**Background**

Monument workshops cut lettering and carve reliefs on granite and marble headstones. Many want to work two stones at once. We need a twin-head CNC stone engraving gantry machine. It is sold through dealers, whose fitters install and service it with hand tools.

**Goals**

- The table measures 3,000 x 2,000 mm and carries 4,000 kg. It takes the workshops' M16 clamps in 18 mm DIN 650 slots.
- The tools together cover at least 2,600 x 1,700 mm, on stones up to 400 mm thick. Each passes the table's middle by 50 mm. Both can work at once with the tools 700 mm apart.
- Tools have 3 to 12 mm shanks, weigh up to 1 kg, and run wet at up to 20,000 rpm.
- Travel is at least 12 m/min across the table and 2.5 m/min vertically. A tool returns to a point within 0.1 mm.
- Stones arrive by hoist from the front. One person opens and closes that side with no more than 100 N.
- The operator stands at a console, and may lean on its edge with 300 N.

**Constraints**

- 120 machines a year.
- Everything, console and travel included, stays within 5.2 m width, 3.9 m depth and 3.1 m height.
- Mass is at most 3.5 t, the limit of the dealers' lifting gear.
- The supply is 380 V, three phases, 20 kW. Control cabinet, chiller and water pump stand apart and connect at the rear. Tool water arrives at 2 bar.
- Abrasive slurry is present all day. It leaves to a settling pit by a hose that fits over DN50 pipe, 60 mm across.
- No head may drop when power fails. An emergency stop is within the operator's reach.
- The maker cuts, folds, welds and machines metal. Its mills travel 850 mm at most.

---

**What the stone and the bay ask for**

Three loads shape the machine: 4 t resting on the table, two heads hanging from a beam nearly 4 m long, and slurry that ruins any guide it reaches. Engraving forces are small beside these. I allow 300 N at a tool.

**Move the bridge, not the stone**

A fixed bridge over a moving table needs the table's 2,000 mm plus 1,700 mm of travel. That leaves 200 mm of the 3.9 m bay for tank walls and stops, and the drive must push 4 t of stone. A moving bridge with both heads weighs about 1 t (estimate), so the table stays still.

The bridge could stand on legs over low rails, but those would lie at the tank's rim, in the spray. I raise two welded side walls instead, with rail seats at 1,236 mm. Each has three 200 x 200 x 5 posts, braces and a 250 x 150 x 6 top tube. The price is that the tools hang far below their guides.

**Straight guides without a long mill**

The walls are 2,780 mm long and the mills travel 850 mm. Welded pads therefore get a 4 mm layer of steel-filled epoxy, moulded against a levelled master after stress relief. A 3 mm shoulder locates each rail and rack, and the screws grip the steel below.

Each wall carries two size 30 rails, 110 mm apart, under a milled saddle. A saddle's blocks are 232 mm apart along the wall, while the spindles hang 392 mm ahead of its middle. With both heads toward one wall, a front block takes up to 4 kN from weight and overhang. The bending of the beam's clamped ends may double that (estimate), still far below the catalogue rating near 38 kN. The blocks hold against pull as well, so the bridge cannot tip.

**Two heads on one beam**

The beam is a 250 x 300 x 8 steel tube. Two heads of about 225 kg (estimate), 600 mm apart at mid-span, bend it by Pa(3L² − 4a²)/24EI = 0.2 mm, with P = 2.2 kN, a = 1,615 mm and L = 3,830 mm. A 200 x 200 x 8 tube would bend three times as far.

Both carriages share two rails on the beam's front and one rack on its top. Turning screws lose: each head would need its own, and since each must pass the middle by 50 mm, the two would overlap by more than 100 mm and have to lie side by side along the beam. One rack serves both heads.

Each head runs 100 mm past the middle. The controller keeps them 600 mm apart, a laser sensor measures the gap, and rubber buffers touch at 590 mm. The upright cable chains sit on the outer sides, out of the space between the heads.

**Rams that lift clear**

If the vertical rails were fixed to the carriage, they would hang down toward the stone. Here the ram carries rails, screw and motor, while the carriage holds blocks and nut. The carriage plate ends at 1,334 mm, well above a 400 mm stone, whose top is at 825 mm.

The ram is a 20 mm aluminium plate with two 30 x 99 mm ribs. Steel would add about 80 kg to each lift. At the bottom of its 500 mm stroke the tool is 1,061 mm below the lower blocks, and gives about 0.06 mm per 100 N before the plate's windows are counted. Low work needs light passes.

The bought spindles are water-cooled, 5.5 kW and 24,000 rpm. Their ER20 taper takes collets for all the shanks.

**Force on each axis**

All six servos give 4.8 N m. On the bridge and carriages they drive 10:1 planetary gearboxes and 20-tooth helical pinions of 21.2 mm pitch radius.

- Bridge: 4.8 x 10 x 0.92 / 0.0212 = 2.1 kN at each wall. The heavier side needs about 0.6 kN to accelerate at 1 m/s². One motor alone would skew a bridge this wide on such short saddles, so there are two.
- Carriages: 2.1 kN each, against 0.23 kN at 1 m/s².
- Rams: 4.8 x 2π x 0.92 / 0.010 = 2.8 kN through a 25 x 10 ball screw. The 132 kg ram (estimate) needs 1.3 kN. A spring-applied brake holds it without power.

Full motor peak would put 132 N m through a 100 N m gearbox, and 8.3 kN on the one 7204 bearing that takes each direction of screw thrust. The drives therefore stop at 9.6 N m, twice the rated torque, which gives 88 N m and 5.5 kN.

**A table standing in its drain**

Fifteen extruded aluminium bars carry the T-slots, and 3.6 km of one section a year fills an extrusion die. PVC strips on top are skimmed by the machine itself as far as its tools reach, and again when worn. Six stainless cross bars carry the table on 48 pedestals, which pass through the tank floor to the bed. The 1.5 mm stainless floor falls 0.6 degrees to the rear, where the drain is.

A 4 t stone 400 mm thick may rest on only three bearers. Across the full 3,270 mm, a 100 x 100 x 4 bearer would then sag about 13 mm. A keel on centre legs halves the span. The table still sinks about 1 mm (estimate), so the stone is zeroed after loading.

**A guard that one person can lower**

The front guard folds outward on four hinges. Four torsion springs give 14 N m shut and 26 N m open, against about 3 and 27 N m of weight (estimate). It stays up when unbolted, and past about 40 degrees it sinks gently on to its stops. The net 11 N m shut, over 0.3 m to the handles, is about 37 N.

**Keeping slurry out and lines in**

Pleated covers close the beam, wall tops and rams, and flashings along the walls return drips to the tank. Power, signals, water and air enter at the rear of each wall and run through chains of 150 mm bend radius. The thickest line is 11 mm. On each side a small board gathers the switches into one trunk, except the bridge's home switch, which has its own lead. Timed lubricators oil the blocks and ball nuts.

Covers are folded sheet, which suits 120 a year without press tools. The console hangs on an arm from the left front post, clear of the loading side.

**Building and servicing**

Weld and relieve the frame, add tank, guard and table, then mould the seats. Rails, saddles and beam follow. The beam is squared about one dowel, and its other foot floats until bolted. Carriages and rams are built on the bench. Spindles, motors and covers come off with hand tools, and a jack screw resets each pinion. A ram's motor takes the brake with it, though, and the 132 kg would then run down on the fitter. The manual therefore calls for the ram to be propped on the table first, which works at any height. So does a sign on the ram's cap, which has to come off before the motor can be lifted out. The guide blocks on the walls are harder to reach: the beam's feet cover their screws, so the beam must be hoisted off first.

**Checked against the brief**

- Table 3,000 x 2,000 mm, M16 clamps: met. 4,000 kg: met for strength, keel stress about 110 MPa against a yield of 235.
- Field: met, 2,900 x 1,900 mm. The table's front 93 mm, rear 7 mm and 50 mm at either side are out of reach, so the strips there must be planed by hand.
- Stone 400 mm: met, 495 mm under the raised tool.
- Past the middle: met, 100 mm. Tool spacing: met, 600 mm.
- Shanks: missed for all but 6 mm. ER20 spans them, 6 mm collets are fitted, and a pair of every other whole size from 3 to 12 mm must be added to the parts list. 20,000 rpm: met, the spindles reach 24,000. A 1 kg tool at full speed: to be tested for balance.
- Speeds: met, 15 and 3 m/min.
- Return within 0.1 mm: to be tested. The pinions have 0.2 mm of play at nominal centres, which the jack screws take out at assembly. Gearbox play remains, and the motor encoders cannot see it. It must be specified well below 16 arc minutes, which alone make 0.1 mm at the pinion.
- Guard force: missed, as the share of the screen above it is still unknown. The guard alone takes about 37 N by calculation, to be tested with the screen.
- Leaning on the console: met. 300 N x 0.74 m, with the console's weight, gives about 30 MPa in the arm, whose steel yields at 235.
- Space: met, about 4.56 x 3.57 x 2.74 m, with the bridge at its rear end and the heads raised.
- Mass: 3.1 t rated, from adding up the assemblies, which is under 3.5 t. The first machine is weighed.
- Supply: not shown. Spindles 11 kW at the shaft and axes 2.4 kW at rated force and full speed, which leaves over 6 kW for losses, controls, chiller and water pump. Their draw has to be added up.
- Tool water at 2 bar: connected, flow to be tested.
- DN50 drain: met, the spigot is 60 mm across. Slurry sealing: to be tested on a wet trial piece.
- Power failure: brakes on both rams, to be tested. Emergency stop: met, on the console.
- Service with hand tools: missed for the guide blocks on the walls. Either the beam's feet must leave their screws free, or the buyer must agree to the hoisting, and hasn't been asked yet.
- 120 a year: not shown until the hours per machine are set against the maker's capacity. Mills of 850 mm: met for the milled pieces, none of which exceeds 670 mm. The ram's plate and ribs are 1,525 mm long, so they are drilled in two settings, and a contract shop with a longer grinder grinds the ribs.

Weak spots remain. Beam sag changes engraving depth by up to 0.2 mm as the heads move. One head thus shifts the other's tool, so the controller needs a height correction for both positions, not yet worked out. The guard has no interlock, and hands can reach over its 750 mm edge, so safe guarding is missed. Before release it must get a lock that opens only once spindles and axes stand still and keeps them off until it is shut again. A single leaf of safe height, about 1.8 m by ISO 13857, would take 4.2 m of depth when folded out, so a separate screen must close the space above the guard, under the same lock. It must move aside for the hoist within the 100 N, and may cost some travel at the front. How the screen is hung and balanced, and where the lock sits and is wired, has still to be worked out, and the model has neither. The rear splash board, 1,015 mm high, and the wall tops, at about 1,300 mm, are too low as well and need fixed screens. When the guard is open, its hinge lugs still stand about 130 mm above the table, so stones must be lifted over them.

design.py (build123d, millimetres) builds the pieces and their assembly, and ends with product, the parts list, where each made piece names the folder of its shop programs. Its other words: bodies: what moves as one, the first standing still; joins: how the copies of a body hold; joints: a tree, each at 0 in the pose drawn; stops: copies that meet at the end of a range; couples: gears, screws, belts and cables; springs: their two ends; cables: drawn only; order: each copy with the way it comes from, and how far; show: about six seconds of the product at work; slings: cloth or cord fast to two bodies; carries: the load of its use; yearly: how many are made in a year; spec: the ratings, loads, sizes and flows of such a product; drives: what moves each axis; tools: tool points with their payload; tolerances: datums, sizes and fits that matter, by piece. Part 1 of 6:

FILE: design.py
"""Twin-head bridge-type CNC stone engraver with a platform of 3000 x 2000."""

import math
from contextlib import contextmanager

from build123d import *


RIGHT, LEFT, BACK, FORE, UP, DOWN = (Vector(v) for v in ((1, 0, 0), (-1, 0, 0), (0, 1, 0), (0, -1, 0), (0, 0, 1), (0, 0, -1)))
SIDES = (-1, 1)
HAND = {-1: "Left", 1: "Right"}
NUMBER = {-1: 1, 1: 2}

# Sheet metal
THIN, SHEET, THICK, HEAVY = 1.5, 2, 3, 6
BEND_R = {THIN: 2, SHEET: 2, THICK: 4, HEAVY: 8}
SEAM = 0.1  # root gap of a welded corner
GRIND = 0.5  # taken off each ground face

# The seats of rails, racks and beam feet are moulded on the stress-relieved weldments in steel-filled epoxy, against a levelled master.
# The layer takes up 2 of bow and twist either way, and has a datum shoulder. Frame and beam are too long to be milled
RESIN, SHOULDER = 4, 3

# Box sections: width, height, wall
POST, LEG, ARM = (200, 200, 5), (150, 150, 5), (60, 60, 3)
SILL, END_MEMBER, BEARER, STRUT = (180, 200, 4), (200, 100, 4), (100, 100, 4), (100, 100, 3)
WALL_BEAM, TIE = (250, 150, 6), (60, 60, 3)
BEAM = (250, 300, 8)

# Bed and walls; x is measured outward from the middle of the machine
HALF_WIDTH = 2150
FRONT, REAR = 60, 2840
DEPTH, MID_Y = REAR - FRONT, (FRONT + REAR) / 2
POST_X = 1915
POST_YS = (FRONT + POST[1] / 2, MID_Y, REAR - POST[1] / 2)
POST_PITCH = POST_YS[1] - POST_YS[0]
WALL_IN, WALL_OUT = POST_X - POST[0] / 2, POST_X + POST[0] / 2
BED_HALF = WALL_IN - SILL[0]
BED_Z = 195
BED_TOP, SILL_TOP = BED_Z + BEARER[1], BED_Z + SILL[1]
LEVEL_PAD = (140, 260, 30)
FOOT_W, FOOT_T, FOOT_TOE, FOOT_HEEL, FOOT_BOLT = 260, 15, 120, 165, 135
POST_Z = LEVEL_PAD[2] + FOOT_T
Y_SEAT = 1236
Y_PAD, Y_RACK_PAD = (2400, 50, 20), (2000, 30, 35)  # length, width, height
WALL_TOP = Y_SEAT - RESIN - Y_PAD[2]
POST_TOP, WALL_DUCT = WALL_TOP - WALL_BEAM[1], WALL_TOP - WALL_BEAM[1] / 2
WALL_BEAM_X = WALL_IN + WALL_BEAM[0] / 2
BRACE_ANGLE, BRACE_Z = 30, 640
VENT = 6  # in every closed tube
PLATE_T = 8
GUSSET_FOOT, GUSSET_TOP = (1573, 415), (1797, 880)

# Fixed covers
COVER_IN, COVER_STEP_IN, COVER_OUT = 1800, 1740, 2133
COVER_Z, COVER_STEP_Z, COVER_TOP, COVER_DEEP = 118, 552, 1345, 50
COVER_SCREWS = [(x, z) for x in (-80, 80) for z in (225, 1140)]  # from the post's middle, and above the floor
COVER_MID_Z = (COVER_SCREWS[0][1] + COVER_SCREWS[1][1]) / 2
BOSS_D, BOSS_L = 20, FRONT - SHEET
PANEL_T, PANEL_ZS = 1, (BED_Z, 1060)  # outer skin of a wall
TRAY_SCREW_Y, TRAY_SCREW_Z = 60, 525
Y_TRAY_SCREWS = [end * (POST_PITCH / 2 - TRAY_SCREW_Y) for end in SIDES]
POST_HOLES = [(0, 250), (0, 1000), (-TRAY_SCREW_Y, TRAY_SCREW_Z), (TRAY_SCREW_Y, TRAY_SCREW_Z)]

# Supplies on the rear covers, outward from the chain's middle and above the floor. Water enters below all sockets
INLET, INLET_FLANGE, INLET_SCREWS, INLET_DEEP = (35, 112), (43, 140), (32, 130), 30  # bulkhead housing of size 24 B
INSERTS = [16 * (k - 2.5) for k in range(6)]  # one insert for each cable
SOCKETS = {"Inlet connector": (30, 880), "Signal connector": (30, 720), "Console connector": (-30, 720)}
UNIONS = {"inner water": (-25, 510), "outer water": (25, 510), "coolant in": (-25, 560), "coolant out": (25, 560), "air purge": (0, 605)}
UNION_D, UNION_L = 16, 24

# Tank and table
TANK_Z, FALL = BED_TOP + THIN, 0.6  # the floor at its rear edge, to which it falls by so many degrees
BATTEN, BATTEN_Z = 20, 1183  # square bar behind the liner's screws
LINER_X, LINER_TOP = WALL_IN - BATTEN - THIN, 1232
FLASHING, FLASHING_SLOPE = (14, 30, 8), 10  # lap, shelf and upstand
LINER_SCREWS = [520 * (k - 2.5) for k in range(6)]
TANK_REAR, REAR_SEAM, REAR_GAP, REAR_TOP = 2680, 825, 8, 1015
LINER_L = TANK_REAR + THIN - FRONT
FLOOR_W = 2 * (BED_HALF - THIN) / 3  # three sheets
DRAIN_AT, DRAIN_BORE, DRAIN_D, DRAIN_L = (300, 2600), 52, 60, 70  # DN50
FASCIA_Y, FASCIA_HALF, FASCIA_TOP = 15, 1712, 415
LIP_ANGLE, LIP_L = 28, 55
PEDESTAL_D, PEDESTAL_H, PEDESTAL_XS = 40, 50, [400 * (k - 3.5) for k in range(8)]
PEDESTAL_TOP, PEDESTAL_HOLE, COLLAR_D = BED_TOP + PEDESTAL_H, 50, 64
SUPPORT, SUPPORT_YS = (25, 30), [170 + 380 * k for k in range(6)]  # slurry runs off under these bars
TABLE_Y = (SUPPORT_YS[0] + SUPPORT_YS[-1]) / 2
TABLE_W, BAR, STRIP = 3000, (199, 2000, 40), (90, 10)
BAR_XS = [(BAR[0] + 1) * k for k in range(-7, 8)]
T_SLOT, T_ROOM, T_LIP, HEAD_CHANNEL = 18, (32, 14), 12, (14, 8)  # DIN 650 size 18 for M16 clamps, with the screw heads sunk below it
BAR_FLOOR = BAR[2] - T_LIP - T_ROOM[1] - HEAD_CHANNEL[1]
BAR_CELLS, BAR_CELL_ZS = [(24, 58), (63, 94.5)], (5, 34)
BAR_Z = PEDESTAL_TOP + SUPPORT[1]
TABLE_TOP = BAR_Z + BAR[2] + STRIP[1]
STONE, STONE_AT = (700, 800, 400), (-1200, 700)

# Splash guard; the sizes of a hinge are measured from its pin
GUARD_Y, GUARD_Z, GUARD_TOP, GUARD_RIM = 45, 470, 750, 36
GUARD_HALF = (1580, 1714)  # below and above
HANDLE_X, HANDLE_PITCH, HANDLE_H, HANDLE_Y = 495, 132, 40, 64
HINGE_XS = (485, 1200)
HINGE_Y, HINGE_Z, PIN_D, PIN_HEAD, PIN_PLAY = 66, 492, 8, 12, 0.3
STRAP_W, STRAP_END, STRAP_L, STRAP_BACK, STRAP_TAIL, HINGE_GAP = 90, 11, 212, 20, 52, 2
SHUT_STOP, OPEN_STOP = 50, 42  # levers of the two stop screws
LUG_FOOT, LUG_HEEL = (4, 53), (8, 24)
WIRE_D, COIL_R, COILS, COIL_PITCH, COIL_START = 4.5, 15, 20, 5, 3  # balance springs
SPRING_LEG, SPRING_LEVER, PRELOAD = 100, 85, 100  # the four give 14 N m shut and 26 open, against the guard's 3 and 27
FIXED_LEG, FIXED_LEVER, SPLAY = 55, 40, 40  # the fixed leg slants to the rear, clear of the guard's lower edge
ARBOR, KEEPER_HALF = (22, 2, 110), 12  # diameter, wall and length of the tube in each spring
STRAP_SCREWS, STRAP_MID = (60, 150), STRAP_L / 2 - STRAP_END
CLIP_GROOVE, CLIP_SLOT, CLIP_T = 6, 0.8, 0.7  # DIN 6799
WASHER = (8.4, 16, 1.6)  # ISO 7089
PIN_GRIP = THICK + HINGE_GAP + PLATE_T + WASHER[2] + PIN_PLAY
LATCH_X, LATCH_Y, LATCH_Z, LATCH_THROW = 1640, 67, 715, 40

# Size 30 profile rail with flanged blocks
RAIL_W, RAIL_H, RAIL_PITCH, RAIL_SEAT = 28, 26, 80, 14
BLOCK_W, BLOCK_L, GUIDE_H, BLOCK_HOLES, NIPPLE_Z = 90, 98, 42, (52, 72), 34
Y_RAIL, X_RAIL, Z_RAIL = 2280, 3280, 1120

# End stops: buffers on saddles, carriages and nut housings meet steel, and spare the wiper caps of the blocks
STOP_L, STOP_W, STOP_H, STOP_FOOT, STOP_WALL = 54, 25, 40, 20, 15  # bears a drive's peak thrust
STOP_HOLES, BUFFER_Z = (24, 44), 26
BUFFER, LARGE_BUFFER = (25, 15), (30, 25)  # diameter and length
STOP_BLOCK, OVERRUN = (50, 30, 40), 5  # a buffer meets the block so far past the end of the range
SPACER_L, SWITCH_L, SWITCH_GAP = 120, 70, 2

# Helical rack set, module 2, greased by hand
MODULE, TEETH, TOOTH_PITCH, RACK_H, BACKLASH = 2, 20, 20 / 3, 24, 0.2
HELIX = math.acos(math.pi * MODULE / TOOTH_PITCH)
FLANK = math.atan(math.tan(math.radians(20)) / math.cos(HELIX))
PINION_R = TEETH * TOOTH_PITCH / 2 / math.pi
PINION_TURN = 360 / (TEETH * TOOTH_PITCH)  # degrees a mm
Y_RACK, X_RACK, RACK_PITCH, RACK_HOLE_Y, RACK_SEAT, RACK_GAP = 2000, 3000, 125, -14, 17, 3
RACK_PAD_Y = -19  # the pad's middle, from the pitch line; its edge stays behind the pinion's tips
RAIL_EDGE, RACK_EDGE = -RAIL_W / 2, MODULE - RACK_H - RACK_PAD_Y  # the shoulders, from the middle of their pads

# Servo with a 110 flange, and size 90 planetary gearbox
SERVO_W, SERVO_PILOT, SERVO_HOLES, SERVO_SHAFT, SERVO_SHAFT_L = 110, 95, (92, 92), 19, 55
SERVO_FLANGE, SERVO_L, BRAKE_SERVO_L, PLUG_Y = 12, 180, 250, -70
SERVO_NM, SERVO_PEAK_NM, GEAR_RATIO, EFFICIENCY = 4.8, 9.6, 10, 0.92  # the drives cap the motor's own peak of 14.3
GEAR_D, GEAR_L, GEAR_PILOT, GEAR_PCD, GEAR_SHAFT, GEAR_SHAFT_L = 90, 120, 68, 80, 22, 46
KEY, SCREW_KEY = (6, 28, 3.5), (5, 16, 3)  # DIN 6885 A: width, length, depth in the shaft
KEY_Z, HUB_SCREW_Z, END_WASHER = -28, -19, (9, 28, 3)
MOTOR_PLATE, MOTOR_SLOTS, MESH_TRAVEL = (170, 100, 12), (140, 60), 4
RECESS_FLOOR, RECESS_R, PINION_WAY, JACK_RIM = 12, 10, 56, 13
DRIVE_Z = RECESS_FLOOR + MOTOR_PLATE[2]  # gearbox face above the underside of saddle or shelf
PINION_END = -DRIVE_Z - RACK_GAP - RACK_H - 1
SLIP = 0.04  # play of pilots and of shafts in hubs

# Saddles: x along the wall, y outward from the middle of the posts
Y_RANGE = (-490, 1410)  # at the front end the lowered heads clear the guard's handles
SADDLE_Y, SADDLE_L, SADDLE_IN, SADDLE_T = 1095, 330, -110, 30 - 2 * GRIND
Y_MID = SADDLE_Y + sum(Y_RANGE) / 2
Y_BLOCKS = (SADDLE_L - BLOCK_L, 110)
Y_PITCH_LINE = 137
Y_DRIVE = Y_PITCH_LINE + PINION_R
SADDLE_OUT = 225
SADDLE_Z = Y_SEAT + GUIDE_H
SADDLE_TOP = SADDLE_Z + SADDLE_T
OIL_WAYS, OIL_WAY_D = (80, Y_BLOCKS[1]), 12
PAN_SPACER, PAN_SPACER_AT, PAN_SPACER_HOLES = (50, 110, 20), (120, 160), 70
PAN_Z = SADDLE_TOP + PAN_SPACER[2]  # the pan passes 25 over the wall's end plate, a finger's gap to ISO 13854
PAN_SCREWS = [(end * PAN_SPACER_AT[0], PAN_SPACER_AT[1] + way * PAN_SPACER_HOLES / 2) for end in SIDES for way in SIDES]
DROP_SCREWS, DROP_SCREW_Z = (95, 145), 14
APRON_SCREWS = 240
PINION_GUARD, PINION_GUARD_SCREWS = (140, 78, 55), 80  # width, reach under the saddle, drop
Y_HOME = SADDLE_Y + Y_RANGE[0] - SADDLE_L / 2 + 15
BUFFER_BLOCK, Y_BUFFER_AT, Y_BUFFER_DROP = (60, 30, 60), 6, 45  # between the rails, beside the feet of the bellows
BUFFER_BLOCK_SCREWS = [(end * 20, Y_BUFFER_AT) for end in SIDES]
Y_STOP = (Y_RANGE[1] - Y_RANGE[0] + BUFFER_BLOCK[0]) / 2 + LARGE_BUFFER[1] + OVERRUN  # from the middle of the travel

# Bridge
BEAM_FACE, BEAM_HALF = 1028, 1930
BEAM_FOOT, BEAM_FOOT_Y = (200, 340, 20), 25  # its middle lies behind the saddle's
BEAM_BOTTOM = SADDLE_TOP + RESIN + BEAM_FOOT[2]
BEAM_Y, BEAM_Z = BEAM_FACE + BEAM[0] / 2, BEAM_BOTTOM + BEAM[1] / 2
BEAM_TOP, BEAM_BACK = BEAM_Z + BEAM[1] / 2, BEAM_FACE + BEAM[0]
X_PAD, X_RACK_PAD = (3400, 50, 14), (3000, 30, 10)
X_SEAT, X_PITCH_LINE = BEAM_FACE - X_PAD[2] - RESIN, 1152
X_HOME, BEAM_LEAD_Z, BULKHEAD_T, BULKHEAD_NOTCH = (1605, 1235), 40, 4, ((110, 40), 8)
HOUSING_IN, HOUSING_YS, HOUSING_ZS, HOUSING_R = 1770, (925, 1575), (1330, 1740), 15
HOUSING_Y, HOUSING_HALF = sum(HOUSING_YS) / 2, (HOUSING_YS[1] - HOUSING_YS[0]) / 2
HOUSING_SCREWS, HOUSING_SCREW_Z = (1820, 2045), 1362
PUMP_AT, PUMP_SCREWS = (165, 405), (84, 60)  # on the pan, from the saddle's middle
MANIFOLD_AT, MANIFOLD_SCREWS, OUTLET_PITCH = (165, 315), 64, 12
OIL_PAD, OIL_PAD_AT, FILLER_D = (104, 150, 12), (165, 373), 80
SENSOR_BOARD_AT, RISER_AT, RISER = (-85, 245), (195, 220), ((35, 100), 8)

# Bellows: outer sizes of the section, and pleats of a run. A pleat closes to 2.5 and opens to 1.45 times its depth
X_PLEAT, Y_PLEAT, Z_PLEAT, FABRIC, END_FRAME_T = 22, 24, 20, 0.4, 4
STIFFENER_T, STIFFENED, SLIDER_GAP = 1, 4, 0.3  # in every fourth crest a plate whose feet slide on the beam
X_BELLOWS = (945, 1305, 1347, 1696, 1600)  # front, back, bottom, top, bottom of the rear lip
X_PLEATS = (56, 96, 56)
X_FRAME_SCREWS = [(956, 1386), (956, 1576), (1100, 1685), (1260, 1685)]
X_SLIDERS, Y_SLIDERS = [(1045, 1075), (1180, 1210)], [(1891, 1900), (2002, 2013)]
Y_BELLOWS, Y_BELLOWS_X, Y_PLEATS = (284, 58), 1941, (72, 60)
Y_BELLOWS_TOP = SADDLE_TOP - 5
Y_FRAME_SCREWS = [(-77, -11), (77, -11)]  # from the middle of the top edge
Z_BELLOWS, Z_PLEATS, Z_FRAME_SCREWS = (340, 72), 26, (-120, 0, 120)
LOWER_Z_BELLOWS = (Z_BELLOWS[0], 28)

# Carriages: from the middle of the plate's front face, level with the middle of the beam
HEAD_X = {-1: 560, 1: 1362}
ZONE, HEAD_GAP = (-100, 1450), 600  # each head runs past the middle of the table, and the controller keeps the two apart
CARRIAGE_HALF, CARRIAGE_ZS, CARRIAGE_T = 170, (-147, 522), 25 - 2 * GRIND
CARRIAGE_Y = X_SEAT - GUIDE_H - CARRIAGE_T
X_BLOCKS, Z_GAUGE, Z_BLOCK_ZS = (230, 190), 240, (0, 468)
SHELF_Z, SHELF_T, SHELF_BACK = BEAM[1] / 2 + X_RACK_PAD[2] + RESIN + RACK_H + RACK_GAP, 30, 610
SHELF_TOP = SHELF_Z + SHELF_T
SHELF_SCREWS = (-140, -75, 75, 140)
X_DRIVE = X_PITCH_LINE + PINION_R - CARRIAGE_Y
SHELF_WINDOW, OIL_NOTCH, HOOD_LEAD_X = (220, 180), (80, 20), 95
WEB_X, WEB_T, WEB_FOOT, WEB_H, WEB_SCREWS = 140, 15, 130, 145, (50, 100)
CARRIAGE_OIL_Z, NUT_OIL_Z, MANIFOLD_Z, Z_SWITCH = 330, 288, 400, (58, 315)
CARRIAGE_STOP = 160  # a buffer toward the other head, and one toward the beam's end
X_STOP = ZONE[1] + CARRIAGE_STOP + LARGE_BUFFER[1] + OVERRUN  # from the middle of the beam
EYE, EYE_Y, EYE_DROP, EYE_SCREWS = (32, 20, 20), 155, 15, 24  # the left head's sensor and the right head's target, behind and below the web's screws
HOOD_HALF, HOOD_BACK, HOOD_SCREW_X, HOOD_SCREWS = 150, 590, 162, (-240, 0, 240)

# Rams: from the spindle's axis, level with the lower end of the ram
RAM_Z = {-1: 1030, 1: 1090}
RAM_HIGHEST, Z_STROKE = 1100, 500  # the tool cuts through, 5 into the table's strips
RAM_L, RAM_HALF, RAM_FACE, RAM_T, SKIRT_HALF = 1525, 137, 80, 20, 171.5
RAM_BACK = RAM_FACE + RAM_T
RIB = (30, 100 - 2 * GRIND)
Z_SEAT = RAM_BACK + RIB[1]
SPINDLE_Y = CARRIAGE_Y - GUIDE_H - Z_SEAT
SKIRT_BACK = Z_SEAT + GUIDE_H - 2
RIB_SCREWS = [42 + 180 * k for k in range(9)]
RAM_CAP_SCREWS = (125, 175)
RAM_SIGN = (140, 80, 1)  # on the cap, over the motor
RAM_WINDOWS = [(385, 170, 110), (930, 150, 300), (1395, 150, 170)]  # height, width, length
Z_RAIL_MID, Z_DOG = 865, 700
LEAD_HOLE, LEAD_HOLE_D, SKIRT_WINDOW, SKIRT_WINDOW_Y = (150, 840), 45, ((70, 54), 15), 147

# Ball screw 25 x 10 and its bearings
SCREW_Y, SCREW_D, SCREW_LEAD, JOURNAL, SCREW_END = 165, 25, 10, 20, 15
SCREW_RISE = SCREW_Y - RAM_BACK
BEARING_D, BEARING_W, BEARING_LIP = 47, 14, 38
FLOAT_SEAT = BEARING_W + 0.5  # leaves room for the screw to grow
FLOAT_Z, FIXED_Z, COUPLING_Z, Z_MOTOR_Z = 485, 1132, 1185, 1270
FLOAT_H, FIXED_H, BEARING_HALF, BEARING_NOSE = 25, 36, 42, 38
CAP_D, CAP_T, CAP_PCD = 76, 10, 62
CAP_ANGLES = (70, 110, 250, 290)  # the heads pass the flats of the ball nut
CAP_GAP = 0.3  # the cap clamps the outer rings, and stays off the housing
CIRCLIP_GROOVE, CIRCLIP_SLOT, CIRCLIP_T = 19, 1.3, 1.2  # DIN 471
RING_D, RING_L, RING_BORE = 28, 10, JOURNAL + 0.1
COUPLING_D, COUPLING_L, COUPLING_SCREW = 44, 60, 12
SCREW_KEY_Z = COUPLING_Z - FIXED_Z + COUPLING_SCREW
MOUNT_HALF, MOUNT_T = 62, 25
NUT_D, NUT_L, NUT_FLANGE, NUT_FLATS, NUT_FLANGE_T, NUT_PCD = 40, 73, 62, 48, 12, 51
NUT_Z, NUT_BLOCK_HALF, NUT_BLOCK_H, NUT_BLOCK_NOSE = 200, 40, 50, 57  # a whole buffer's length is left between the nut and either bearing
Z_BUFFERS, SHORT_SPACER_L = [(end * 29, -45) for end in SIDES], 25  # they meet the feet of the bearing housings, beside the cap
NUT_RISE = Z_SEAT + GUIDE_H - SCREW_Y
NUT_BLOCK_SCREWS = [(x, z) for x in (-28, 28) for z in (-12, -38)]
NUT_PLATE_T, NUT_PLATE_TOP = 20 - 2 * GRIND, 74
NUT_PLATE_SCREWS = [(x, NUT_PLATE_TOP + z) for x, z in NUT_BLOCK_SCREWS]
FOOT_SCREW, FOOT_DOWEL, DOWEL_D, DOWEL_L = 30, 12, 6, 24
SCREW_FEET = (FLOAT_Z - FLOAT_H / 2, FIXED_Z + FIXED_H / 2, Z_MOTOR_Z - MOUNT_T / 2)
LEAD_IN = 0.5

# Spindles and tool water
SPINDLE_D, SPINDLE_ZS, NOSE_Z, COLLET_Z, TIP_Z, SHANK = 125, (-35, 273), -90, -137, -180, 6
SPINDLE_PORTS = {"spindle power": (0, 25), "coolant in": (-38, -5), "coolant out": (38, -5), "air purge": (0, -38)}
CLAMP_Z, CLAMP_H, CLAMP_HALF, CLAMP_NOSE, SLIT = 110, 100, 95, 78, 3
CLAMP_SCREWS, PINCH_X, PINCH_ZS = (140, 60), 78, (25, 75)
WATER_BLOCK, WATER_Y, WATER_Z, WATER_PORTS, WATER_SCREWS, WATER_SCREW_Z = (30, 60, 55), 37, 125, 30, 40, 40
PIPE_D, PIPE_PITCH = 13.16, 1.337  # G1/4, ISO 228
HOSE_X = CLAMP_HALF + WATER_BLOCK[0] / 2
HOSE_BEAD, HOSE_PITCH, HOSE_BORE, BEAD_ARC = 24, 18, 8, 55
HOSES = {"Left front hose": (-1, -1, [(-104, 12, 60), (-70, -42, 21), (0, -78, 11), (58, -56, 22), (78, -36, 42)]),  # side, port, and its curl round the spindle
         "Left rear hose": (-1, 1, [(-102, 44, 50), (-82, -3, 0), (-52, -58, -14), (0, -78, -15), (55, -70, -7), (82, -50, 10)]),
         "Right front hose": (1, -1, [(106, 19, 50), (84, -4, -10), (52, -56, -38), (0, -75, -42), (-46, -66, -42), (-74, -44, -36)]),
         "Right rear hose": (1, 1, [(102, 50, 40), (76, 24, -35), (54, -34, -66), (10, -60, -70), (-48, -54, -68)])}

# Head cover: from the middle of its lower front edge
SHELL_Y, SHELL_Z, SHELL_H, SHELL_HALF = -90, 80, 1555, 140
SHELL_DEEP = RAM_BACK - THIN - SHELL_Y
KNEE, WAIST, WAIST_RISE, UPPER_SLOPE, LOWER_SLOPE = 315, 712, 60, 3, 7
CROWN_H, CROWN_HALF, CROWN_ANGLE = 65, 98, 57
UPPER_VALLEY, LOWER_VALLEY = [(42, 742), (92, SHELL_H)], [(28, 675), (115, KNEE)]  # half width and height of both ends
BLISTER, BLISTER_RISE, BLISTER_ANGLE = [(48, 0), (24, 243)], 22, 40
SIDE_SLOT = (80, 187)  # width and height of the round-topped slot beside the spindle
SHELL_SCREWS = (350, 495, 710, 1080, 1220, 1360)  # above the ram's lower end

CHAIN_W, CHAIN_H, CHAIN_R, LINK, CHEEK = 100, 35, 150, 47, 6
CHAIN_FOOT, END_LINK_L, END_LINK_T, END_LINK_HOLES = 25, 60, 8, (40, 60)
END_LINK_H, END_LINK_HALF = CHAIN_H / 2 + 0.5 + END_LINK_T, CHAIN_W / 2 + 0.5 + END_LINK_T
Y_LINKS, X_LINKS, Z_LINKS = 33, 29, 34
Y_CHAIN_X, Y_CHAIN_Z = 2080, 500
Y_CHAIN_END = SADDLE_Y + sum(DROP_SCREWS) / 2 + END_LINK_L / 2
Y_CHAIN_START = Y_CHAIN_END + sum(Y_RANGE) / 2
Y_TRAY, X_TRAY, TRAY_H, TRAY_LIP, TRAY_DRAIN = (POST_PITCH - 1, 128), (1764, 275), 60, 25, 12
X_CHAIN_Y, X_CHAIN_Z, X_CHAIN_END = 1490, BEAM_Z + SHELF_Z - END_LINK_H - 2 * CHAIN_R, 130
X_CHAIN_START = sum(ZONE) / 2 + X_CHAIN_END
X_TRAY_X, X_TRAY_SCREWS, X_TRAY_SCREW_Z = 884, (-800, -400, 0, 400, 800), 1368
Z_CHAIN_X, Z_CHAIN_Y = 230, 55
CHAIN_BOX_Z, CHAIN_BOX_H, CHAIN_BOX_YS, CHAIN_BOX_SCREWS = 918, 210, (26, 210), (226, 80)
BOX_LID_Y, BOX_LID_SCREWS = sum(CHAIN_BOX_YS) / 2 - Z_CHAIN_Y, (156, 180)
BOX_WINDOW, BOX_WINDOW_Y = (100, 150), 75
ANCHOR_Z, ANCHOR_H, ANCHOR_SCREW = 1800, 100, 30
LANE, LAYER = 12.5, 6  # places of the lines in a chain

# Console: from the middle of its heel
CONSOLE_AT, CONSOLE_TURN, CONSOLE_W, CONSOLE_LEAN = (-2044, -135, 1050), -15, 530, 18
CONSOLE_L, CONSOLE_T, DESK_L, DESK_H, CHEEK_T, INSET = 478, 80, 385, 72, 5, 3
SCREEN, SCREEN_V, SCREEN_SCREWS = (440, 250), 265, (460, 200)
BUTTON_US, STOP_U, BUTTON_V, BUTTON_D = [-220 + 45 * k for k in range(8)], 160, 62, 22
KEYBOARD, KEYBOARD_SCREWS, KEYBOARD_LEAD = (440, 150), (420, 120), 195
HATCH, HATCH_SCREWS = (490, 400), (460, 424)
ARM_X, ARM_Y, ARM_Z = -2166, -170, 680
ARM_ROOT_Y, ARM_FLANGE, ARM_BOLTS, ARM_PAD_T = POST_YS[0], (130, 140), (100, 110), 15
ARM_PLATE, ARM_PLATE_Y, ARM_PLATE_SCREWS, STUB_WAY = (526, 240), -130, (500, 200), 25

# Junction boards
BOARD_T, BOARD_W, CHANNEL_PITCH, BOARD_MARGIN, STANDOFF_L = 1.6, 56, 13, 5, 10
SENSOR_CHANNELS, PANEL_CHANNELS, SOCKET_Y = 4, 8, 19

# Grommets and earth screws
LEAD_WAY, GROMMET_WALL, GROMMET_LIP = 40, 1.5, 3
WALL_EARTH, BEAM_EARTHS, SHELF_EARTHS, RAM_EARTH_X = (100, 1185), (1890, 1840), (440, 400), 85
TERMINAL_L, TERMINAL_T, TERMINAL_D = 22, 1, 7

# Fasteners
PITCH = {3: 0.5, 4: 0.7, 5: 0.8, 6: 1, 8: 1.25, 10: 1.5, 12: 1.75, 16: 2}
CLEAR = {3: 3.4, 4: 4.5, 5: 5.5, 6: 6.6, 8: 9, 10: 11, 16: 17.5}
COUNTERBORE = {6: (11, 6.5), 8: (15, 9), 10: (17.5, 11)}
CAP_HEAD = {3: (5.5, 2.5), 4: (7, 3), 5: (8.5, 4), 6: (10, 5), 8: (13, 6), 10: (16, 8), 16: (24, 14)}
BUTTON_HEAD = {4: (7.6, 2.5), 5: (9.5, 3), 6: (10.5, 4), 8: (14, 5), 10: (17.5, 6)}
SUNK_HEAD = {4: (8.96, 2.5)}
CLINCH = {4: (5.4, 7.9, 2), 5: (6.4, 8.7, 2), 6: (8.7, 11, 4)}  # shank, body, height
STANDOFF_D = 4.2


# ---------------------------------------------------------------- features

HOLES = []  # the hole table of the piece in hand
STANDING = (Align.CENTER, Align.CENTER, Align.MIN)
CUT = Mode.SUBTRACT


def sin(angle):
    return math.sin(math.radians(angle))


def cos(angle):
    return math.cos(math.radians(angle))


def tan(angle):
    return math.tan(math.radians(angle))


def grid(size, u=0, v=0):
    """The corners of a rectangle about (u, v)."""
    return [(u + a * size[0] / 2, v + b * size[1] / 2) for a, b in ((-1, -1), (1, -1), (1, 1), (-1, 1))]


def rounded(size, radius, u=0, v=0):
    return [(*corner, radius) for corner in grid(size, u, v)]


def span(u0, u1, v0, v1):
    return [(u0, v0), (u1, v0), (u1, v1), (u0, v1)]


def symmetric(half):
    """An outline from its right half."""
    return [*half, *[(-u, *rest) for u, *rest in reversed(half)]]


def bolt_circle(d, angles=(45, 135, 225, 315)):
    return [(d / 2 * cos(a), d / 2 * sin(a)) for a in angles]


def row(length, pitch):
    """Evenly spaced places along a rail or rack, about its middle."""
    count = int((length - 30) // pitch) + 1
    return [pitch * (k - (count - 1) / 2) for k in range(count)]


def level(places, z):
    return [(u, v, z) for u, v in places]


def toward(at, way, x_dir=None):
    """The place at a point whose z axis points along way."""
    return Location(Plane(origin=at, z_dir=way, x_dir=x_dir) if x_dir else Plane(origin=at, z_dir=way))


def outline(corners):
    """A sketch through corners (u, v) or (u, v, radius)."""
    with BuildSketch() as sketch:
        Polygon(*[corner[:2] for corner in corners], align=None)
        for u, v, *radius in corners:
            if radius:
                fillet(sketch.vertices().sort_by_distance((u, v, 0))[0], radius[0])
    return sketch.sketch


def pad(corners, depth, plane=Plane.XY, mode=Mode.ADD):
    extrude(plane * outline(corners), depth, dir=plane.z_dir, mode=mode)


def turned(profile, mode=Mode.ADD):
    """A profile of (radius, z), revolved about z."""
    revolve(Plane.XZ * outline(profile), Axis.Z, mode=mode)


def rounds(d, places, way, length, mode=Mode.ADD):
    with Locations(*[toward(at, way) for at in places]):
        Cylinder(d / 2, length, align=STANDING, mode=mode)


def cones(d0, d1, places, way, length, mode=CUT):
    with Locations(*[toward(at, way) for at in places]):
        Cone(d0 / 2, d1 / 2, length, align=STANDING, mode=mode)


def hexagon(flats, z0, z1, mode=Mode.ADD):
    pad(bolt_circle(flats / cos(30), range(0, 360, 60)), z1 - z0, Plane.XY.offset(z0), mode)


def listed(kind, places, way, **sizes):
    HOLES.extend(dict(kind=kind, at=Vector(at), way=Vector(way), **sizes) for at in places)


def drill(d, places, way, depth):
    rounds(d, places, way, depth, CUT)
    listed("plain", places, way, d=d, depth=depth)


def ream(d, places, way, depth, blind=False):
    """H7 holes."""
    rounds(d, places, way, depth, CUT)
    if blind:
        drill_point(d - 0.2, places, way, depth + 0.5)
    listed("reamed", places, way, d=d - 0.2, size=d, length=depth, depth=depth + 0.5 * blind, blind=blind)


def drill_point(d, places, way, depth):
    rounds(d, places, way, depth, CUT)
    cones(d, 0, [Vector(at) + way * depth for at in places], way, d / 2 / tan(59))


def tap(m, places, way, depth, blind=False, pitch=None):
    """Tapped holes; a blind one is drilled three pitches deeper."""
    pitch = pitch or PITCH[m]
    core, drilled = round(m - pitch + 0.01, 1), depth + math.ceil(3 * pitch) * blind
    rounds(m, places, way, depth, CUT)
    if blind:
        drill_point(core, places, way, drilled)
    listed("tapped", places, way, d=core, size=m, pitch=pitch, length=depth, depth=drilled, blind=blind)


def counterbore(m, places, way, depth):
    rounds(CLEAR[m], places, way, depth, CUT)
    rounds(COUNTERBORE[m][0], places, way, COUNTERBORE[m][1], CUT)
    listed("counterbored", places, way, d=CLEAR[m], depth=depth, size=COUNTERBORE[m][0], length=COUNTERBORE[m][1])


def countersink(m, places, way, depth):
    head = math.ceil(SUNK_HEAD[m][0])
    rounds(CLEAR[m], places, way, depth, CUT)
    cones(head, CLEAR[m], places, way, (head - CLEAR[m]) / 2)
    listed("countersunk", places, way, d=CLEAR[m], depth=depth, size=head)


def stud(m, at, way, length, pitch=None):
    rounds(m, [at], way, length)
    listed("stud", [at], way, size=m, pitch=pitch or PITCH[m], length=length)


def seat(d, at, way, depth):
    """A bored seat with its lead-in."""
    rounds(d, [at], way, depth, CUT)
    cones(d + 2 * LEAD_IN, d, [at], way, LEAD_IN)


def handed(side):
    """Turns the right-hand piece into the left-hand one."""
    if side < 0:
        mirror(about=Plane.YZ, mode=Mode.REPLACE)
        for hole in HOLES:
            for key in ("at", "way"):
                hole[key] = Vector(-hole[key].X, hole[key].Y, hole[key].Z)


def setback(t, angle=90, radius=None):
    """From the outer corner of a fold to where its flat ends."""
    return ((radius or BEND_R[t]) + t) * tan(angle / 2)


def bevel(rise, angle, t=THIN):
    """The flat length of a slanted flange whose inner face drops by rise, and how far it reaches out."""
    length = (rise - BEND_R[t] * (1 - cos(angle))) / sin(angle)
    return length, BEND_R[t] * sin(angle) + length * cos(angle)


def flange(plane, t, a, b, angle, shape, radius=None):
    """Folds a flange on the left of the edge a to b of a sheet that lies on plane; a positive angle folds up.
    shape is its flat length, or its outline from the middle of the edge. Gives the plane of the flange."""
    radius = radius or BEND_R[t]
    a, b = plane.from_local_coords(a), plane.from_local_coords(b)
    along, middle, half = (b - a).normalized(), (a + b) / 2, (b - a).length / 2
    axis = Axis(middle + plane.z_dir * (t + radius if angle > 0 else -radius), along * math.copysign(1, angle))
    edge = Plane(middle, along, along.cross(plane.z_dir)) * outline(span(-half, half, 0, t))
    revolve(edge, axis, abs(angle))
    turn = Axis((0, 0, 0), along)
    flat = Plane(axis.position + (middle - axis.position).rotate(turn, angle), along, plane.z_dir.rotate(turn, angle))
    pad([(-half, 0), (half, 0), *shape] if isinstance(shape, list) else span(-half, half, 0, shape), t, flat)
    return flat


def pierce(d, plane, places, t):
    drill(d, [plane.from_local_coords(at) for at in places], plane.z_dir, t)


def tube(section, length, plane):
    """A box section, both ways from plane."""
    width, height, wall = section
    with BuildSketch(plane) as sketch:
        RectangleRounded(width, height, 2 * wall)
        RectangleRounded(width - 2 * wall, height - 2 * wall, wall, mode=CUT)
    extrude(sketch.sketch, length / 2, both=True)


def mitre(at, outward):
    split(bisect_by=Plane(origin=at, z_dir=outward), keep=Keep.BOTTOM)


# ---------------------------------------------------------------- bed and walls

def vented_tube(section, length):
    with BuildPart() as part:
        tube(section, length, Plane.YZ)
        drill(VENT, [(length / 4, 0, -section[1] / 2)], UP, section[2])
    return part.part


def make_side_sill():
    return vented_tube(SILL, DEPTH)


def make_end_member():
    return vented_tube(END_MEMBER, 2 * BED_HALF)


def make_bearer():
    return vented_tube(BEARER, 2 * BED_HALF)


def make_keel():
    return vented_tube(STRUT, POST_PITCH - LEG[1])


def make_centre_leg():
    return vented_tube(LEG, BED_Z - POST_Z)


def make_rear_tie():
    return vented_tube(TIE, 2 * WALL_IN)


def make_wall_post():
    height = POST_TOP - POST_Z
    with BuildPart() as part:
        tube(POST, height, Plane.XY.offset(height / 2))
        tap(5, [(POST[0] / 2, y, z - POST_Z) for y, z in POST_HOLES], LEFT, POST[2])
    return part.part


def make_wall_brace():
    length = (POST_PITCH - POST[1]) / cos(BRACE_ANGLE)
    with BuildPart() as part:
        tube(STRUT, length + STRUT[1], Plane.YZ)
        for end in SIDES:
            mitre((end * length / 2, 0, 0), (end * cos(BRACE_ANGLE), 0, -end * sin(BRACE_ANGLE)))
        drill(VENT, [(0, 0, -STRUT[1] / 2)], UP, STRUT[2])
    return part.part


def make_wall_beam(side):
    with BuildPart() as part:
        tube(WALL_BEAM, DEPTH, Plane.XZ)
        tap(12, [(POST_X - WALL_BEAM_X, Y_HOME - MID_Y, WALL_BEAM[1] / 2)], DOWN, WALL_BEAM[2], pitch=1)
        handed(side)
    return part.part


def make_wall_end_plate():
    """Closes the wall beam, and carries the end of a bellows and two bosses."""
    height = Y_BELLOWS_TOP - POST_TOP + 10
    with BuildPart() as part:
        pad(rounded((Y_BELLOWS[0], height), 4, v=-height / 2), PLATE_T)
        drill(BOSS_D + 2 * SEAM, [(POST_X + x - Y_BELLOWS_X, z - Y_BELLOWS_TOP, PLATE_T) for x, z in COVER_SCREWS if z > POST_TOP], DOWN, PLATE_T)
        tap(4, level(Y_FRAME_SCREWS, PLATE_T), DOWN, PLATE_T)
        drill(LEAD_WAY, [(0, WALL_DUCT - Y_BELLOWS_TOP, PLATE_T)], DOWN, PLATE_T)
        tap(6, [(WALL_EARTH[0], WALL_EARTH[1] - Y_BELLOWS_TOP, PLATE_T)], DOWN, PLATE_T)
    return part.part


def make_foot_plate():
    with BuildPart() as part:
        pad(rounded((FOOT_W, FOOT_TOE + FOOT_HEEL), 10, v=(FOOT_HEEL - FOOT_TOE) / 2), FOOT_T)
        drill(CLEAR[16], [(0, FOOT_BOLT, FOOT_T)], DOWN, FOOT_T)
    return part.part


def make_gusset():
    corners = [(WALL_IN + 10, BED_Z + 5), (WALL_IN + 10, GUSSET_TOP[1]), GUSSET_TOP, GUSSET_FOOT, (GUSSET_FOOT[0], BED_Z + 5)]
    with BuildPart() as part:
        pad([(x - WALL_IN, z - BED_Z) for x, z in corners], PLATE_T, Plane.XZ.offset(-PLATE_T / 2))
    return part.part


def seat_pad(size, m, holes):
    """A flat bar under a rail or rack."""
    blind = size[2] > 20
    with BuildPart() as part:
        Box(*size, align=STANDING)
        tap(m, level(holes, size[2]), DOWN, 14 if blind else size[2], blind)
    return part.part


def moulded_seat(size, edge, m, holes):
    """The layer on a pad; the rail or rack is set against its shoulder at y = edge."""
    length, width, _ = size
    with BuildPart() as part:
        Box(length, width, RESIN, align=STANDING)
        pad(span(-length / 2, length / 2, -width / 2, edge), RESIN + SHOULDER)
        rounds(CLEAR[m], level(holes, 0), UP, RESIN, CUT)
    return part.part


def rail_holes(length):
    return [(x, 0) for x in row(length, RAIL_PITCH)]


def rack_holes(length):
    return [(x, RACK_HOLE_Y - RACK_PAD_Y) for x in row(length, RACK_PITCH)]


def make_y_rail_pad():
    return seat_pad(Y_PAD, 8, rail_holes(Y_RAIL))


def make_x_rail_pad():
    return seat_pad(X_PAD, 8, rail_holes(X_RAIL))


def make_y_rack_pad():
    return seat_pad(Y_RACK_PAD, 6, rack_holes(Y_RACK))


def make_x_rack_pad():
    return seat_pad(X_RACK_PAD, 6, rack_holes(X_RACK))


def make_rail_seat(size, length):
    return moulded_seat(size, RAIL_EDGE, 8, rail_holes(length))


def make_rack_seat(size, length):
    return moulded_seat(size, RACK_EDGE, 6, rack_holes(length))


def make_liner_batten():
    with BuildPart() as part:
        Box(BATTEN, LINER_L, BATTEN)
        tap(5, [(-BATTEN / 2, y, 0) for y in LINER_SCREWS], RIGHT, 12, blind=True)
    return part.part


def make_cover_boss():
    with BuildPart() as part:
        Cylinder(BOSS_D / 2, BOSS_L, align=STANDING)
        chamfer(part.edges().sort_by(Axis.Z)[-1], LEAD_IN)
        tap(10, [(0, 0, BOSS_L)], DOWN, 18, blind=True)
    return part.part


def make_stop_bracket():
    with BuildPart() as part:
        pad([(0, 0), (STOP_L, 0), (STOP_L, STOP_FOOT, 2), (STOP_WALL, STOP_FOOT, 1.5), (STOP_WALL, STOP_H, 2), (0, STOP_H)], STOP_W, Plane.XZ.offset(-STOP_W / 2))
        drill(CLEAR[8], [(x, 0, 0) for x in STOP_HOLES], UP, STOP_FOOT)
        tap(8, [(0, 0, BUFFER_Z)], RIGHT, STOP_WALL)
    return part.part


def make_stop_block():
    """Welded on between the rails: it lies on a wall, and stands on the beam."""
    with BuildPart() as part:
        Box(*STOP_BLOCK)
    return part.part


# ---------------------------------------------------------------- tank, table and fixed covers

FLOOR = Pos(0, TANK_REAR + THIN, BED_TOP) * Rot(-FALL, 0, 0)
HINGE_OFFSET = STRAP_W / 2 + 4 + setback(THICK)  # from a strap's middle to the outer face of its eye


def hinges():
    return [(side, x) for side in SIDES for x in HINGE_XS]


def lug_x(hinge_x):
    return hinge_x - HINGE_OFFSET - HINGE_GAP - PLATE_T / 2


def on_floor(places):
    """Places of the plan view, as they lie on the sloping floor."""
    return [(x, (y - FLOOR.position.Y) / cos(FALL), *radius) for x, y, *radius in places]


def pedestal_rows():
    """The pedestals under each table support, and last those under the hinge lugs."""
    return [*[[(x, y) for x in PEDESTAL_XS] for y in SUPPORT_YS], [(side * lug_x(x), HINGE_Y + sum(LUG_FOOT) / 2) for side, x in hinges()]]


def floor_sheet(corners, plane):
    """A sheet of the floor, with the holes for the pedestals that stand in it."""
    left, right = (end(corner[0] for corner in corners) for end in (min, max))
    pad(on_floor(corners), THIN, plane)
    pierce(PEDESTAL_HOLE, plane, on_floor((x, y) for places in pedestal_rows() for x, y in places if left < x < right), THIN)


def make_middle_floor():
    with BuildPart() as part:
        floor_sheet(span(-FLOOR_W / 2, FLOOR_W / 2, FASCIA_Y + THIN, TANK_REAR + THIN), Plane.XY)
        pierce(DRAIN_BORE, Plane.XY, on_floor([DRAIN_AT]), THIN)
    return part.part


def make_outer_floor():
    inner, outer, notch = FLOOR_W / 2, BED_HALF - THIN, GUSSET_FOOT[0] - setback(THIN)
    front, corner, rear = FASCIA_Y + THIN, FRONT + THIN, TANK_REAR + THIN
    with BuildPart() as part:
        floor_sheet([(inner, front), (notch, front), (notch, corner, setback(THIN)), (outer, corner), (outer, rear), (inner, rear)], Plane.XY.offset(-THIN / 2))
    return part.part


def make_tank_corner():
    """Closes the tank from the fascia round the gusset's edge to the ledge."""
    plane, half = Plane.XZ.offset(-THIN), (FASCIA_TOP - BED_TOP) / 2
    with BuildPart() as part:
        pad(span(0, BED_HALF - THIN - GUSSET_FOOT[0], -half, half), THIN, plane)
        flange(plane, THIN, (0, -half), (0, half), 90, FRONT - FASCIA_Y - setback(THIN))
    return part.part


def make_drain_spigot():
    with BuildPart() as part:
        turned(span(DRAIN_BORE / 2, DRAIN_D / 2, -DRAIN_L, 0))
    return part.part


def make_tank_ledge():
    half, edge = (TANK_REAR - FRONT) / 4, BEND_R[THIN]  # two lengths a side
    with BuildPart() as part:
        pad(span(edge, SILL[0] - 5, -half, half), THIN)
        flange(Plane.XY, THIN, (edge, -half), (edge, half), -90, SILL_TOP - BED_TOP - edge)
    return part.part


def make_side_liner():
    bottom = SILL_TOP + THIN
    with BuildPart() as part:
        pad(span(-LINER_L / 2, LINER_L / 2, 0, LINER_TOP - bottom), THIN, Plane.YZ)
        pierce(CLEAR[5], Plane.YZ, [(y, BATTEN_Z - bottom) for y in LINER_SCREWS], THIN)
    return part.part


def make_liner_flashing():
    """Reaches under the bellows and the saddle's apron, and sheds their drip into the tank."""
    plane, half = Plane.YZ.offset(-THIN), LINER_L / 4  # two lengths a side
    lap, shelf, upstand = FLASHING
    with BuildPart() as part:
        pad(span(-half, half, -lap, 0), THIN, plane)
        slope = flange(plane, THIN, (-half, 0), (half, 0), 90 - FLASHING_SLOPE, shelf)
        flange(slope, THIN, (-half, shelf), (half, shelf), FLASHING_SLOPE - 90, upstand)
    return part.part


def make_rear_liner():
    ledge, top = SILL_TOP - TANK_Z, REAR_SEAM - REAR_GAP / 2 - TANK_Z  # in halves
    with BuildPart() as part:
        pad([(0, 0), (BED_HALF, 0), (BED_HALF, ledge), (LINER_X, ledge), (LINER_X, top), (0, top)], THIN, Plane.XZ.offset(-THIN / 2))
    return part.part


def make_rear_splash_board():
    half, top = LINER_X / 2, REAR_TOP - REAR_SEAM - REAR_GAP / 2 - setback(THIN)  # in halves
    with BuildPart() as part:
        pad(span(-half, half, 0, top), THIN, Plane.XZ)
        flange(Plane.XZ, THIN, (-half, top), (half, top), -90, 25)
    return part.part


def make_fascia(side):
    """Half of the tank's front wall, with the sloping lip under the guard."""  # butt-welded and brushed
    plane, low = Plane.XZ.offset(-THIN), setback(THIN)
    top, lip = FASCIA_TOP - BED_Z, GUSSET_FOOT[0]
    with BuildPart() as part:
        pad([(0, low), (FASCIA_HALF, low), (FASCIA_HALF, top - low), (lip + 3, top - low), (lip + 3, top - 6), (lip, top - 6), (lip, top), (0, top)], THIN, plane)
        flange(plane, THIN, (0, top), (lip, top), -LIP_ANGLE, [(lip / 2 + 20, LIP_L), (-lip / 2, LIP_L)])
        for a, b in (((lip + 3, top - low), (FASCIA_HALF, top - low)), ((FASCIA_HALF, low), (0, low))):
            half, length = abs(a[0] - b[0]) / 2, FRONT - PLATE_T - FASCIA_Y - low
            flange(plane, THIN, a, b, -90, [(half, length), (-half + 15, length)])
        handed(side)
    return part.part


def make_pedestal():
    with BuildPart() as part:
        Cylinder(PEDESTAL_D / 2, PEDESTAL_H, align=STANDING)
    return part.part


def make_floor_collar():
    with BuildPart() as part:
        Cylinder(COLLAR_D / 2, SHEET, align=STANDING)
        pierce(PEDESTAL_D + 2 * SEAM, Plane.XY, [(0, 0)], SHEET)
    return part.part


def make_table_support():
    with BuildPart() as part:
        Box(TABLE_W, *SUPPORT, align=STANDING)
        tap(8, [(x, 0, SUPPORT[1]) for x in BAR_XS], DOWN, 16, blind=True)
    return part.part


def bar_section():
    """The outline of the table's extrusion, and its cells."""
    half, top, room, channel = BAR[0] / 2, BAR[2], T_ROOM[0] / 2, HEAD_CHANNEL[0] / 2
    lip, floor = top - T_LIP, top - T_LIP - T_ROOM[1]
    corners = [(half, 0), (half, top), (T_SLOT / 2, top), (T_SLOT / 2, lip), (room, lip), (room, floor), (channel, floor)]
    cells = [[(*corner, 3) for corner in span(*sorted(side * x for x in cell), *BAR_CELL_ZS)] for side in SIDES for cell in BAR_CELLS]
    return symmetric([*[(*corner, 1) for corner in corners], (channel, BAR_FLOOR, 0.5)]), cells

def make_table_bar():
    (rim, cells), plane = bar_section(), Plane.XZ.offset(-BAR[1] / 2)
    with BuildPart() as part:
        pad(rim, BAR[1], plane)
        for cell in cells:
            pad(cell, BAR[1], plane, CUT)
        drill(CLEAR[8], [(0, y - TABLE_Y, 0) for y in SUPPORT_YS], UP, BAR_FLOOR)
    return part.part


def make_table_strip():
    with BuildPart() as part:
        Box(STRIP[0], BAR[1], STRIP[1], align=STANDING)
    return part.part


def pan_walls(plane, edges):
    """The walls of a post cover, which meet at the corners."""
    over, length = BEND_R[SHEET] - 0.3, COVER_DEEP - setback(SHEET)
    for a, b in edges:
        half = math.dist(a, b) / 2 + over
        flange(plane, SHEET, a, b, -90, [(half, over), (half, length), (-half, length), (-half, over)])


def make_post_cover(side):
    plane, back = Plane.XZ.offset(-SHEET), setback(SHEET)
    step_in, inner, outer = COVER_STEP_IN - POST_X + back, COVER_IN - POST_X + back, COVER_OUT - POST_X - back
    step, top = COVER_STEP_Z - COVER_Z, COVER_TOP - COVER_Z - back
    rim = [(inner, step + 5), (inner, top), (outer, top), (outer, back), (step_in, back), (step_in, step)]
    with BuildPart() as part:
        pad([*rim, (inner + 3, step), (inner + 3, step + 5)], SHEET, plane)
        pan_walls(plane, zip(rim, rim[1:]))
        pierce(CLEAR[10], plane, [(x, z - COVER_Z) for x, z in COVER_SCREWS], SHEET)
        handed(side)
    return part.part


def sockets(side):
    return {piece: at for piece, at in SOCKETS.items() if side < 0 or piece != "Console connector"}


def make_rear_cover(side):
    plane, back = Plane.XZ.offset(-SHEET), setback(SHEET)
    half = COVER_MID_Z - COVER_Z - back
    rim = span(COVER_IN - POST_X + back, HALF_WIDTH - POST_X - back, half, -half)

    def on_cover(places):
        return [(Y_CHAIN_X - POST_X + x, side * (COVER_MID_Z - z)) for x, z in places]

    with BuildPart() as part:
        pad(rim, SHEET, plane)
        pan_walls(plane, zip(rim, rim[1:] + rim[:1]))
        pierce(CLEAR[10], plane, [(x, z - COVER_MID_Z) for x, z in COVER_SCREWS], SHEET)
        pierce(UNION_D + 0.5, plane, on_cover(UNIONS.values()), SHEET)
        for at in on_cover(sockets(side).values()):
            pad(rounded(INLET, 3, *at), SHEET, plane, CUT)
            pierce(CLEAR[4], plane, grid(INLET_SCREWS, *at), SHEET)
    return part.part


def y_tray_screws():
    return [bay * POST_PITCH / 2 + y for bay in SIDES for y in Y_TRAY_SCREWS]


def panel_screws():
    return [(y - MID_Y, z) for y in POST_YS for dy, z in POST_HOLES if not dy]


def make_wall_panel(console=False):
    with BuildPart() as part:
        pad(rounded((DEPTH - 20, PANEL_ZS[1] - BED_Z), 3, v=(PANEL_ZS[1] - BED_Z) / 2), PANEL_T, Plane.YZ)
        pierce(CLEAR[5], Plane.YZ, [(y, z - BED_Z) for y, z in panel_screws()] + [(y, TRAY_SCREW_Z - BED_Z) for y in y_tray_screws()], PANEL_T)
        if console:
            pad(rounded([size + 14 for size in ARM_FLANGE], 15, MID_Y - ARM_ROOT_Y, ARM_Z - BED_Z), PANEL_T, Plane.YZ, CUT)
    return part.part


def chain_tray(size, screws, screw_z, anchor):
    """A trough along x, screwed on by its tall wall at y = 0; the top of its floor is z = 0."""
    half, back, plane = size[0] / 2, setback(SHEET), Plane.XY.offset(-SHEET)
    with BuildPart() as part:
        pad(span(-half, half, back, size[1] - back), SHEET, plane)
        flange(plane, SHEET, (half, back), (-half, back), 90, TRAY_H)
        flange(plane, SHEET, (-half, size[1] - back), (half, size[1] - back), 90, TRAY_LIP)
        drill(CLEAR[5], [(x, 0, screw_z) for x in screws], BACK, SHEET)
        pierce(CLEAR[5], plane, grid((2 * anchor[0], END_LINK_HOLES[1]), v=anchor[1]), SHEET)
        pierce(TRAY_DRAIN, plane, [(x, size[1] / 2) for x in row(size[0], 300)], SHEET)
    return part.part


def make_y_chain_tray():
    return chain_tray(Y_TRAY, Y_TRAY_SCREWS, TRAY_SCREW_Z - Y_CHAIN_Z + CHAIN_H / 2, (MID_Y + POST_PITCH / 2 - Y_CHAIN_START + CHAIN_FOOT, Y_CHAIN_X - WALL_OUT - PANEL_T))


def make_x_chain_tray():
    return chain_tray(X_TRAY, X_TRAY_SCREWS, X_TRAY_SCREW_Z - X_CHAIN_Z + CHAIN_H / 2, (X_TRAY_X - X_CHAIN_START + CHAIN_FOOT, X_CHAIN_Y - BEAM_BACK))


# ---------------------------------------------------------------- splash guard

def strap_holes(middle, x=0, z=0):
    return grid(STRAP_SCREWS, x, z) + [(x + end * STRAP_SCREWS[0] / 2, z) for end in SIDES if middle]


def strap_screws(x):
    """The outer left hinge has a third pair."""
    return strap_holes(x == -HINGE_XS[1], x, HINGE_Z + STRAP_MID)


def make_guard(side):
    """Half of the guard, with its folded rim."""  # butt-welded and brushed
    plane, back = Plane.XZ.offset(-SHEET), setback(SHEET)
    top, half = GUARD_TOP - GUARD_Z - back, GUARD_HALF[1] / 2
    with BuildPart() as part:
        pad([(0, 0), (GUARD_HALF[0], 0, 3), (GUARD_HALF[1], top), (0, top)], SHEET, plane)
        rim = flange(plane, SHEET, (0, top), (GUARD_HALF[1], top), -90, GUARD_RIM - 2 * back)
        flange(rim, SHEET, (-half, GUARD_RIM - 2 * back), (half, GUARD_RIM - 2 * back), -90, 8)
        pierce(CLEAR[6], plane, [(side * u, z - GUARD_Z) for x in HINGE_XS for u, z in strap_screws(side * x)], SHEET)
        drill(CLEAR[6], [(HANDLE_X + end * HANDLE_PITCH / 2, HANDLE_Y - GUARD_Y, top + back) for end in SIDES], DOWN, SHEET)
        handed(side)
    return part.part


def make_hinge_strap():
    """An angle behind the guard, with an eye and a stop tail at either end so that it fits both ways up."""
    half, edge, eye = STRAP_L / 2, STRAP_W / 2 + 4, HINGE_Y - GUARD_Y - SHEET
    plane, length, tip = Plane.XZ.offset(-THICK), eye + STRAP_BACK - setback(THICK), STRAP_MID + STRAP_TAIL
    with BuildPart() as part:
        pad([(-STRAP_W / 2, -half, 5), (edge, -half), (edge, half), (-STRAP_W / 2, half, 5)], THICK, plane)
        flange(plane, THICK, (edge, half), (edge, -half), -90, symmetric([(half, 2), (tip, length - 16, 4), (tip, length, 4)]))
        pierce(CLEAR[6], plane, strap_holes(middle=True), THICK)
        ream(PIN_D, [(edge + setback(THICK), eye, end * STRAP_MID) for end in SIDES], LEFT, THICK)
    return part.part


def guard_stops():
    """The strap's edge meets the head of the first screw when the guard is shut, its tail the second when open."""
    edge = STRAP_BACK + CAP_HEAD[8][0] / 2
    return [(edge, SHUT_STOP), (OPEN_STOP, edge)]


def along_fixed_leg(radius, length):
    """The place (y, z) so far along a line that passes the pin at radius."""
    return radius * cos(SPLAY) + length * sin(SPLAY), radius * sin(SPLAY) - length * cos(SPLAY)


def spring_stop():
    """The screw on whose head a spring's fixed leg bears."""
    return along_fixed_leg(COIL_R + (WIRE_D + CAP_HEAD[8][0]) / 2, FIXED_LEVER)


def make_hinge_lug():
    """A gooseneck on a pedestal, under which the guard's lower edge swings."""
    (front, rear), (heel, rise), foot = LUG_FOOT, LUG_HEEL, PEDESTAL_TOP - HINGE_Z
    corners = [(-13, -15, 12), (25, -15, 2), (25, -38, 10), (front, -65, 10), (front, foot + rise, 10), (front + heel, foot), (rear - heel, foot),
               (rear, foot + rise, 10), (rear, 36, 10), (34, 62, 8), (18, 62, 8), (-13, 10, 12)]
    with BuildPart() as part:
        pad(corners, PLATE_T, Plane.YZ.offset(-PLATE_T / 2))
        ream(PIN_D, [(PLATE_T / 2, 0, 0)], LEFT, PLATE_T)
        tap(8, [(PLATE_T / 2, y, z) for y, z in (*guard_stops(), spring_stop())], LEFT, PLATE_T)
    return part.part


def make_spring_arbor():
    d, wall, length = ARBOR
    with BuildPart() as part:
        turned(span(d / 2 - wall, d / 2, 0, length))
    return part.part


def spring_tips(side):
    """The ends of the fixed and of the moving leg, from the lug's inner face."""
    first, last = (-side * (COIL_START + turns * COIL_PITCH) for turns in (SPLAY / 360, COILS))
    return [(first, *along_fixed_leg(COIL_R, FIXED_LEG)), (last, COIL_R, SPRING_LEG)]


def make_guard_spring(side):
    """A torsion spring that winds up as the guard opens."""
    (fixed, moving), half = spring_tips(side), WIRE_D / 2 + 0.1
    start, length = (fixed[0] + side * half, 0, 0), abs(moving[0] - fixed[0]) + 2 * half
    with BuildPart() as part:
        rounds(2 * (COIL_R + half), [start], LEFT * side, length)
        rounds(2 * (COIL_R - half), [start], LEFT * side, length, CUT)
        rounds(WIRE_D, [fixed], UP.rotate(Axis.X, SPLAY), FIXED_LEG)
        rounds(WIRE_D, [moving], DOWN, SPRING_LEG)
    return part.part


def make_spring_keeper():
    """A hook behind the guard, into which a spring's leg is wound; from the middle of the leg."""
    half, root, slot, crook = KEEPER_HALF, GUARD_Y + SHEET - HINGE_Y - COIL_R, HEAVY / 2, WIRE_D / 2
    with BuildPart() as part:
        pad([(-half, root), (half, root), (half, half, 6), (-half, half, 6)], HEAVY)
        pad([(half, -half - slot), (half, slot - half), (slot, slot - half, 2), (slot, crook, 2), (-slot, crook, 2), (-slot, -half - slot, 2)], HEAVY, mode=CUT)
    return part.part
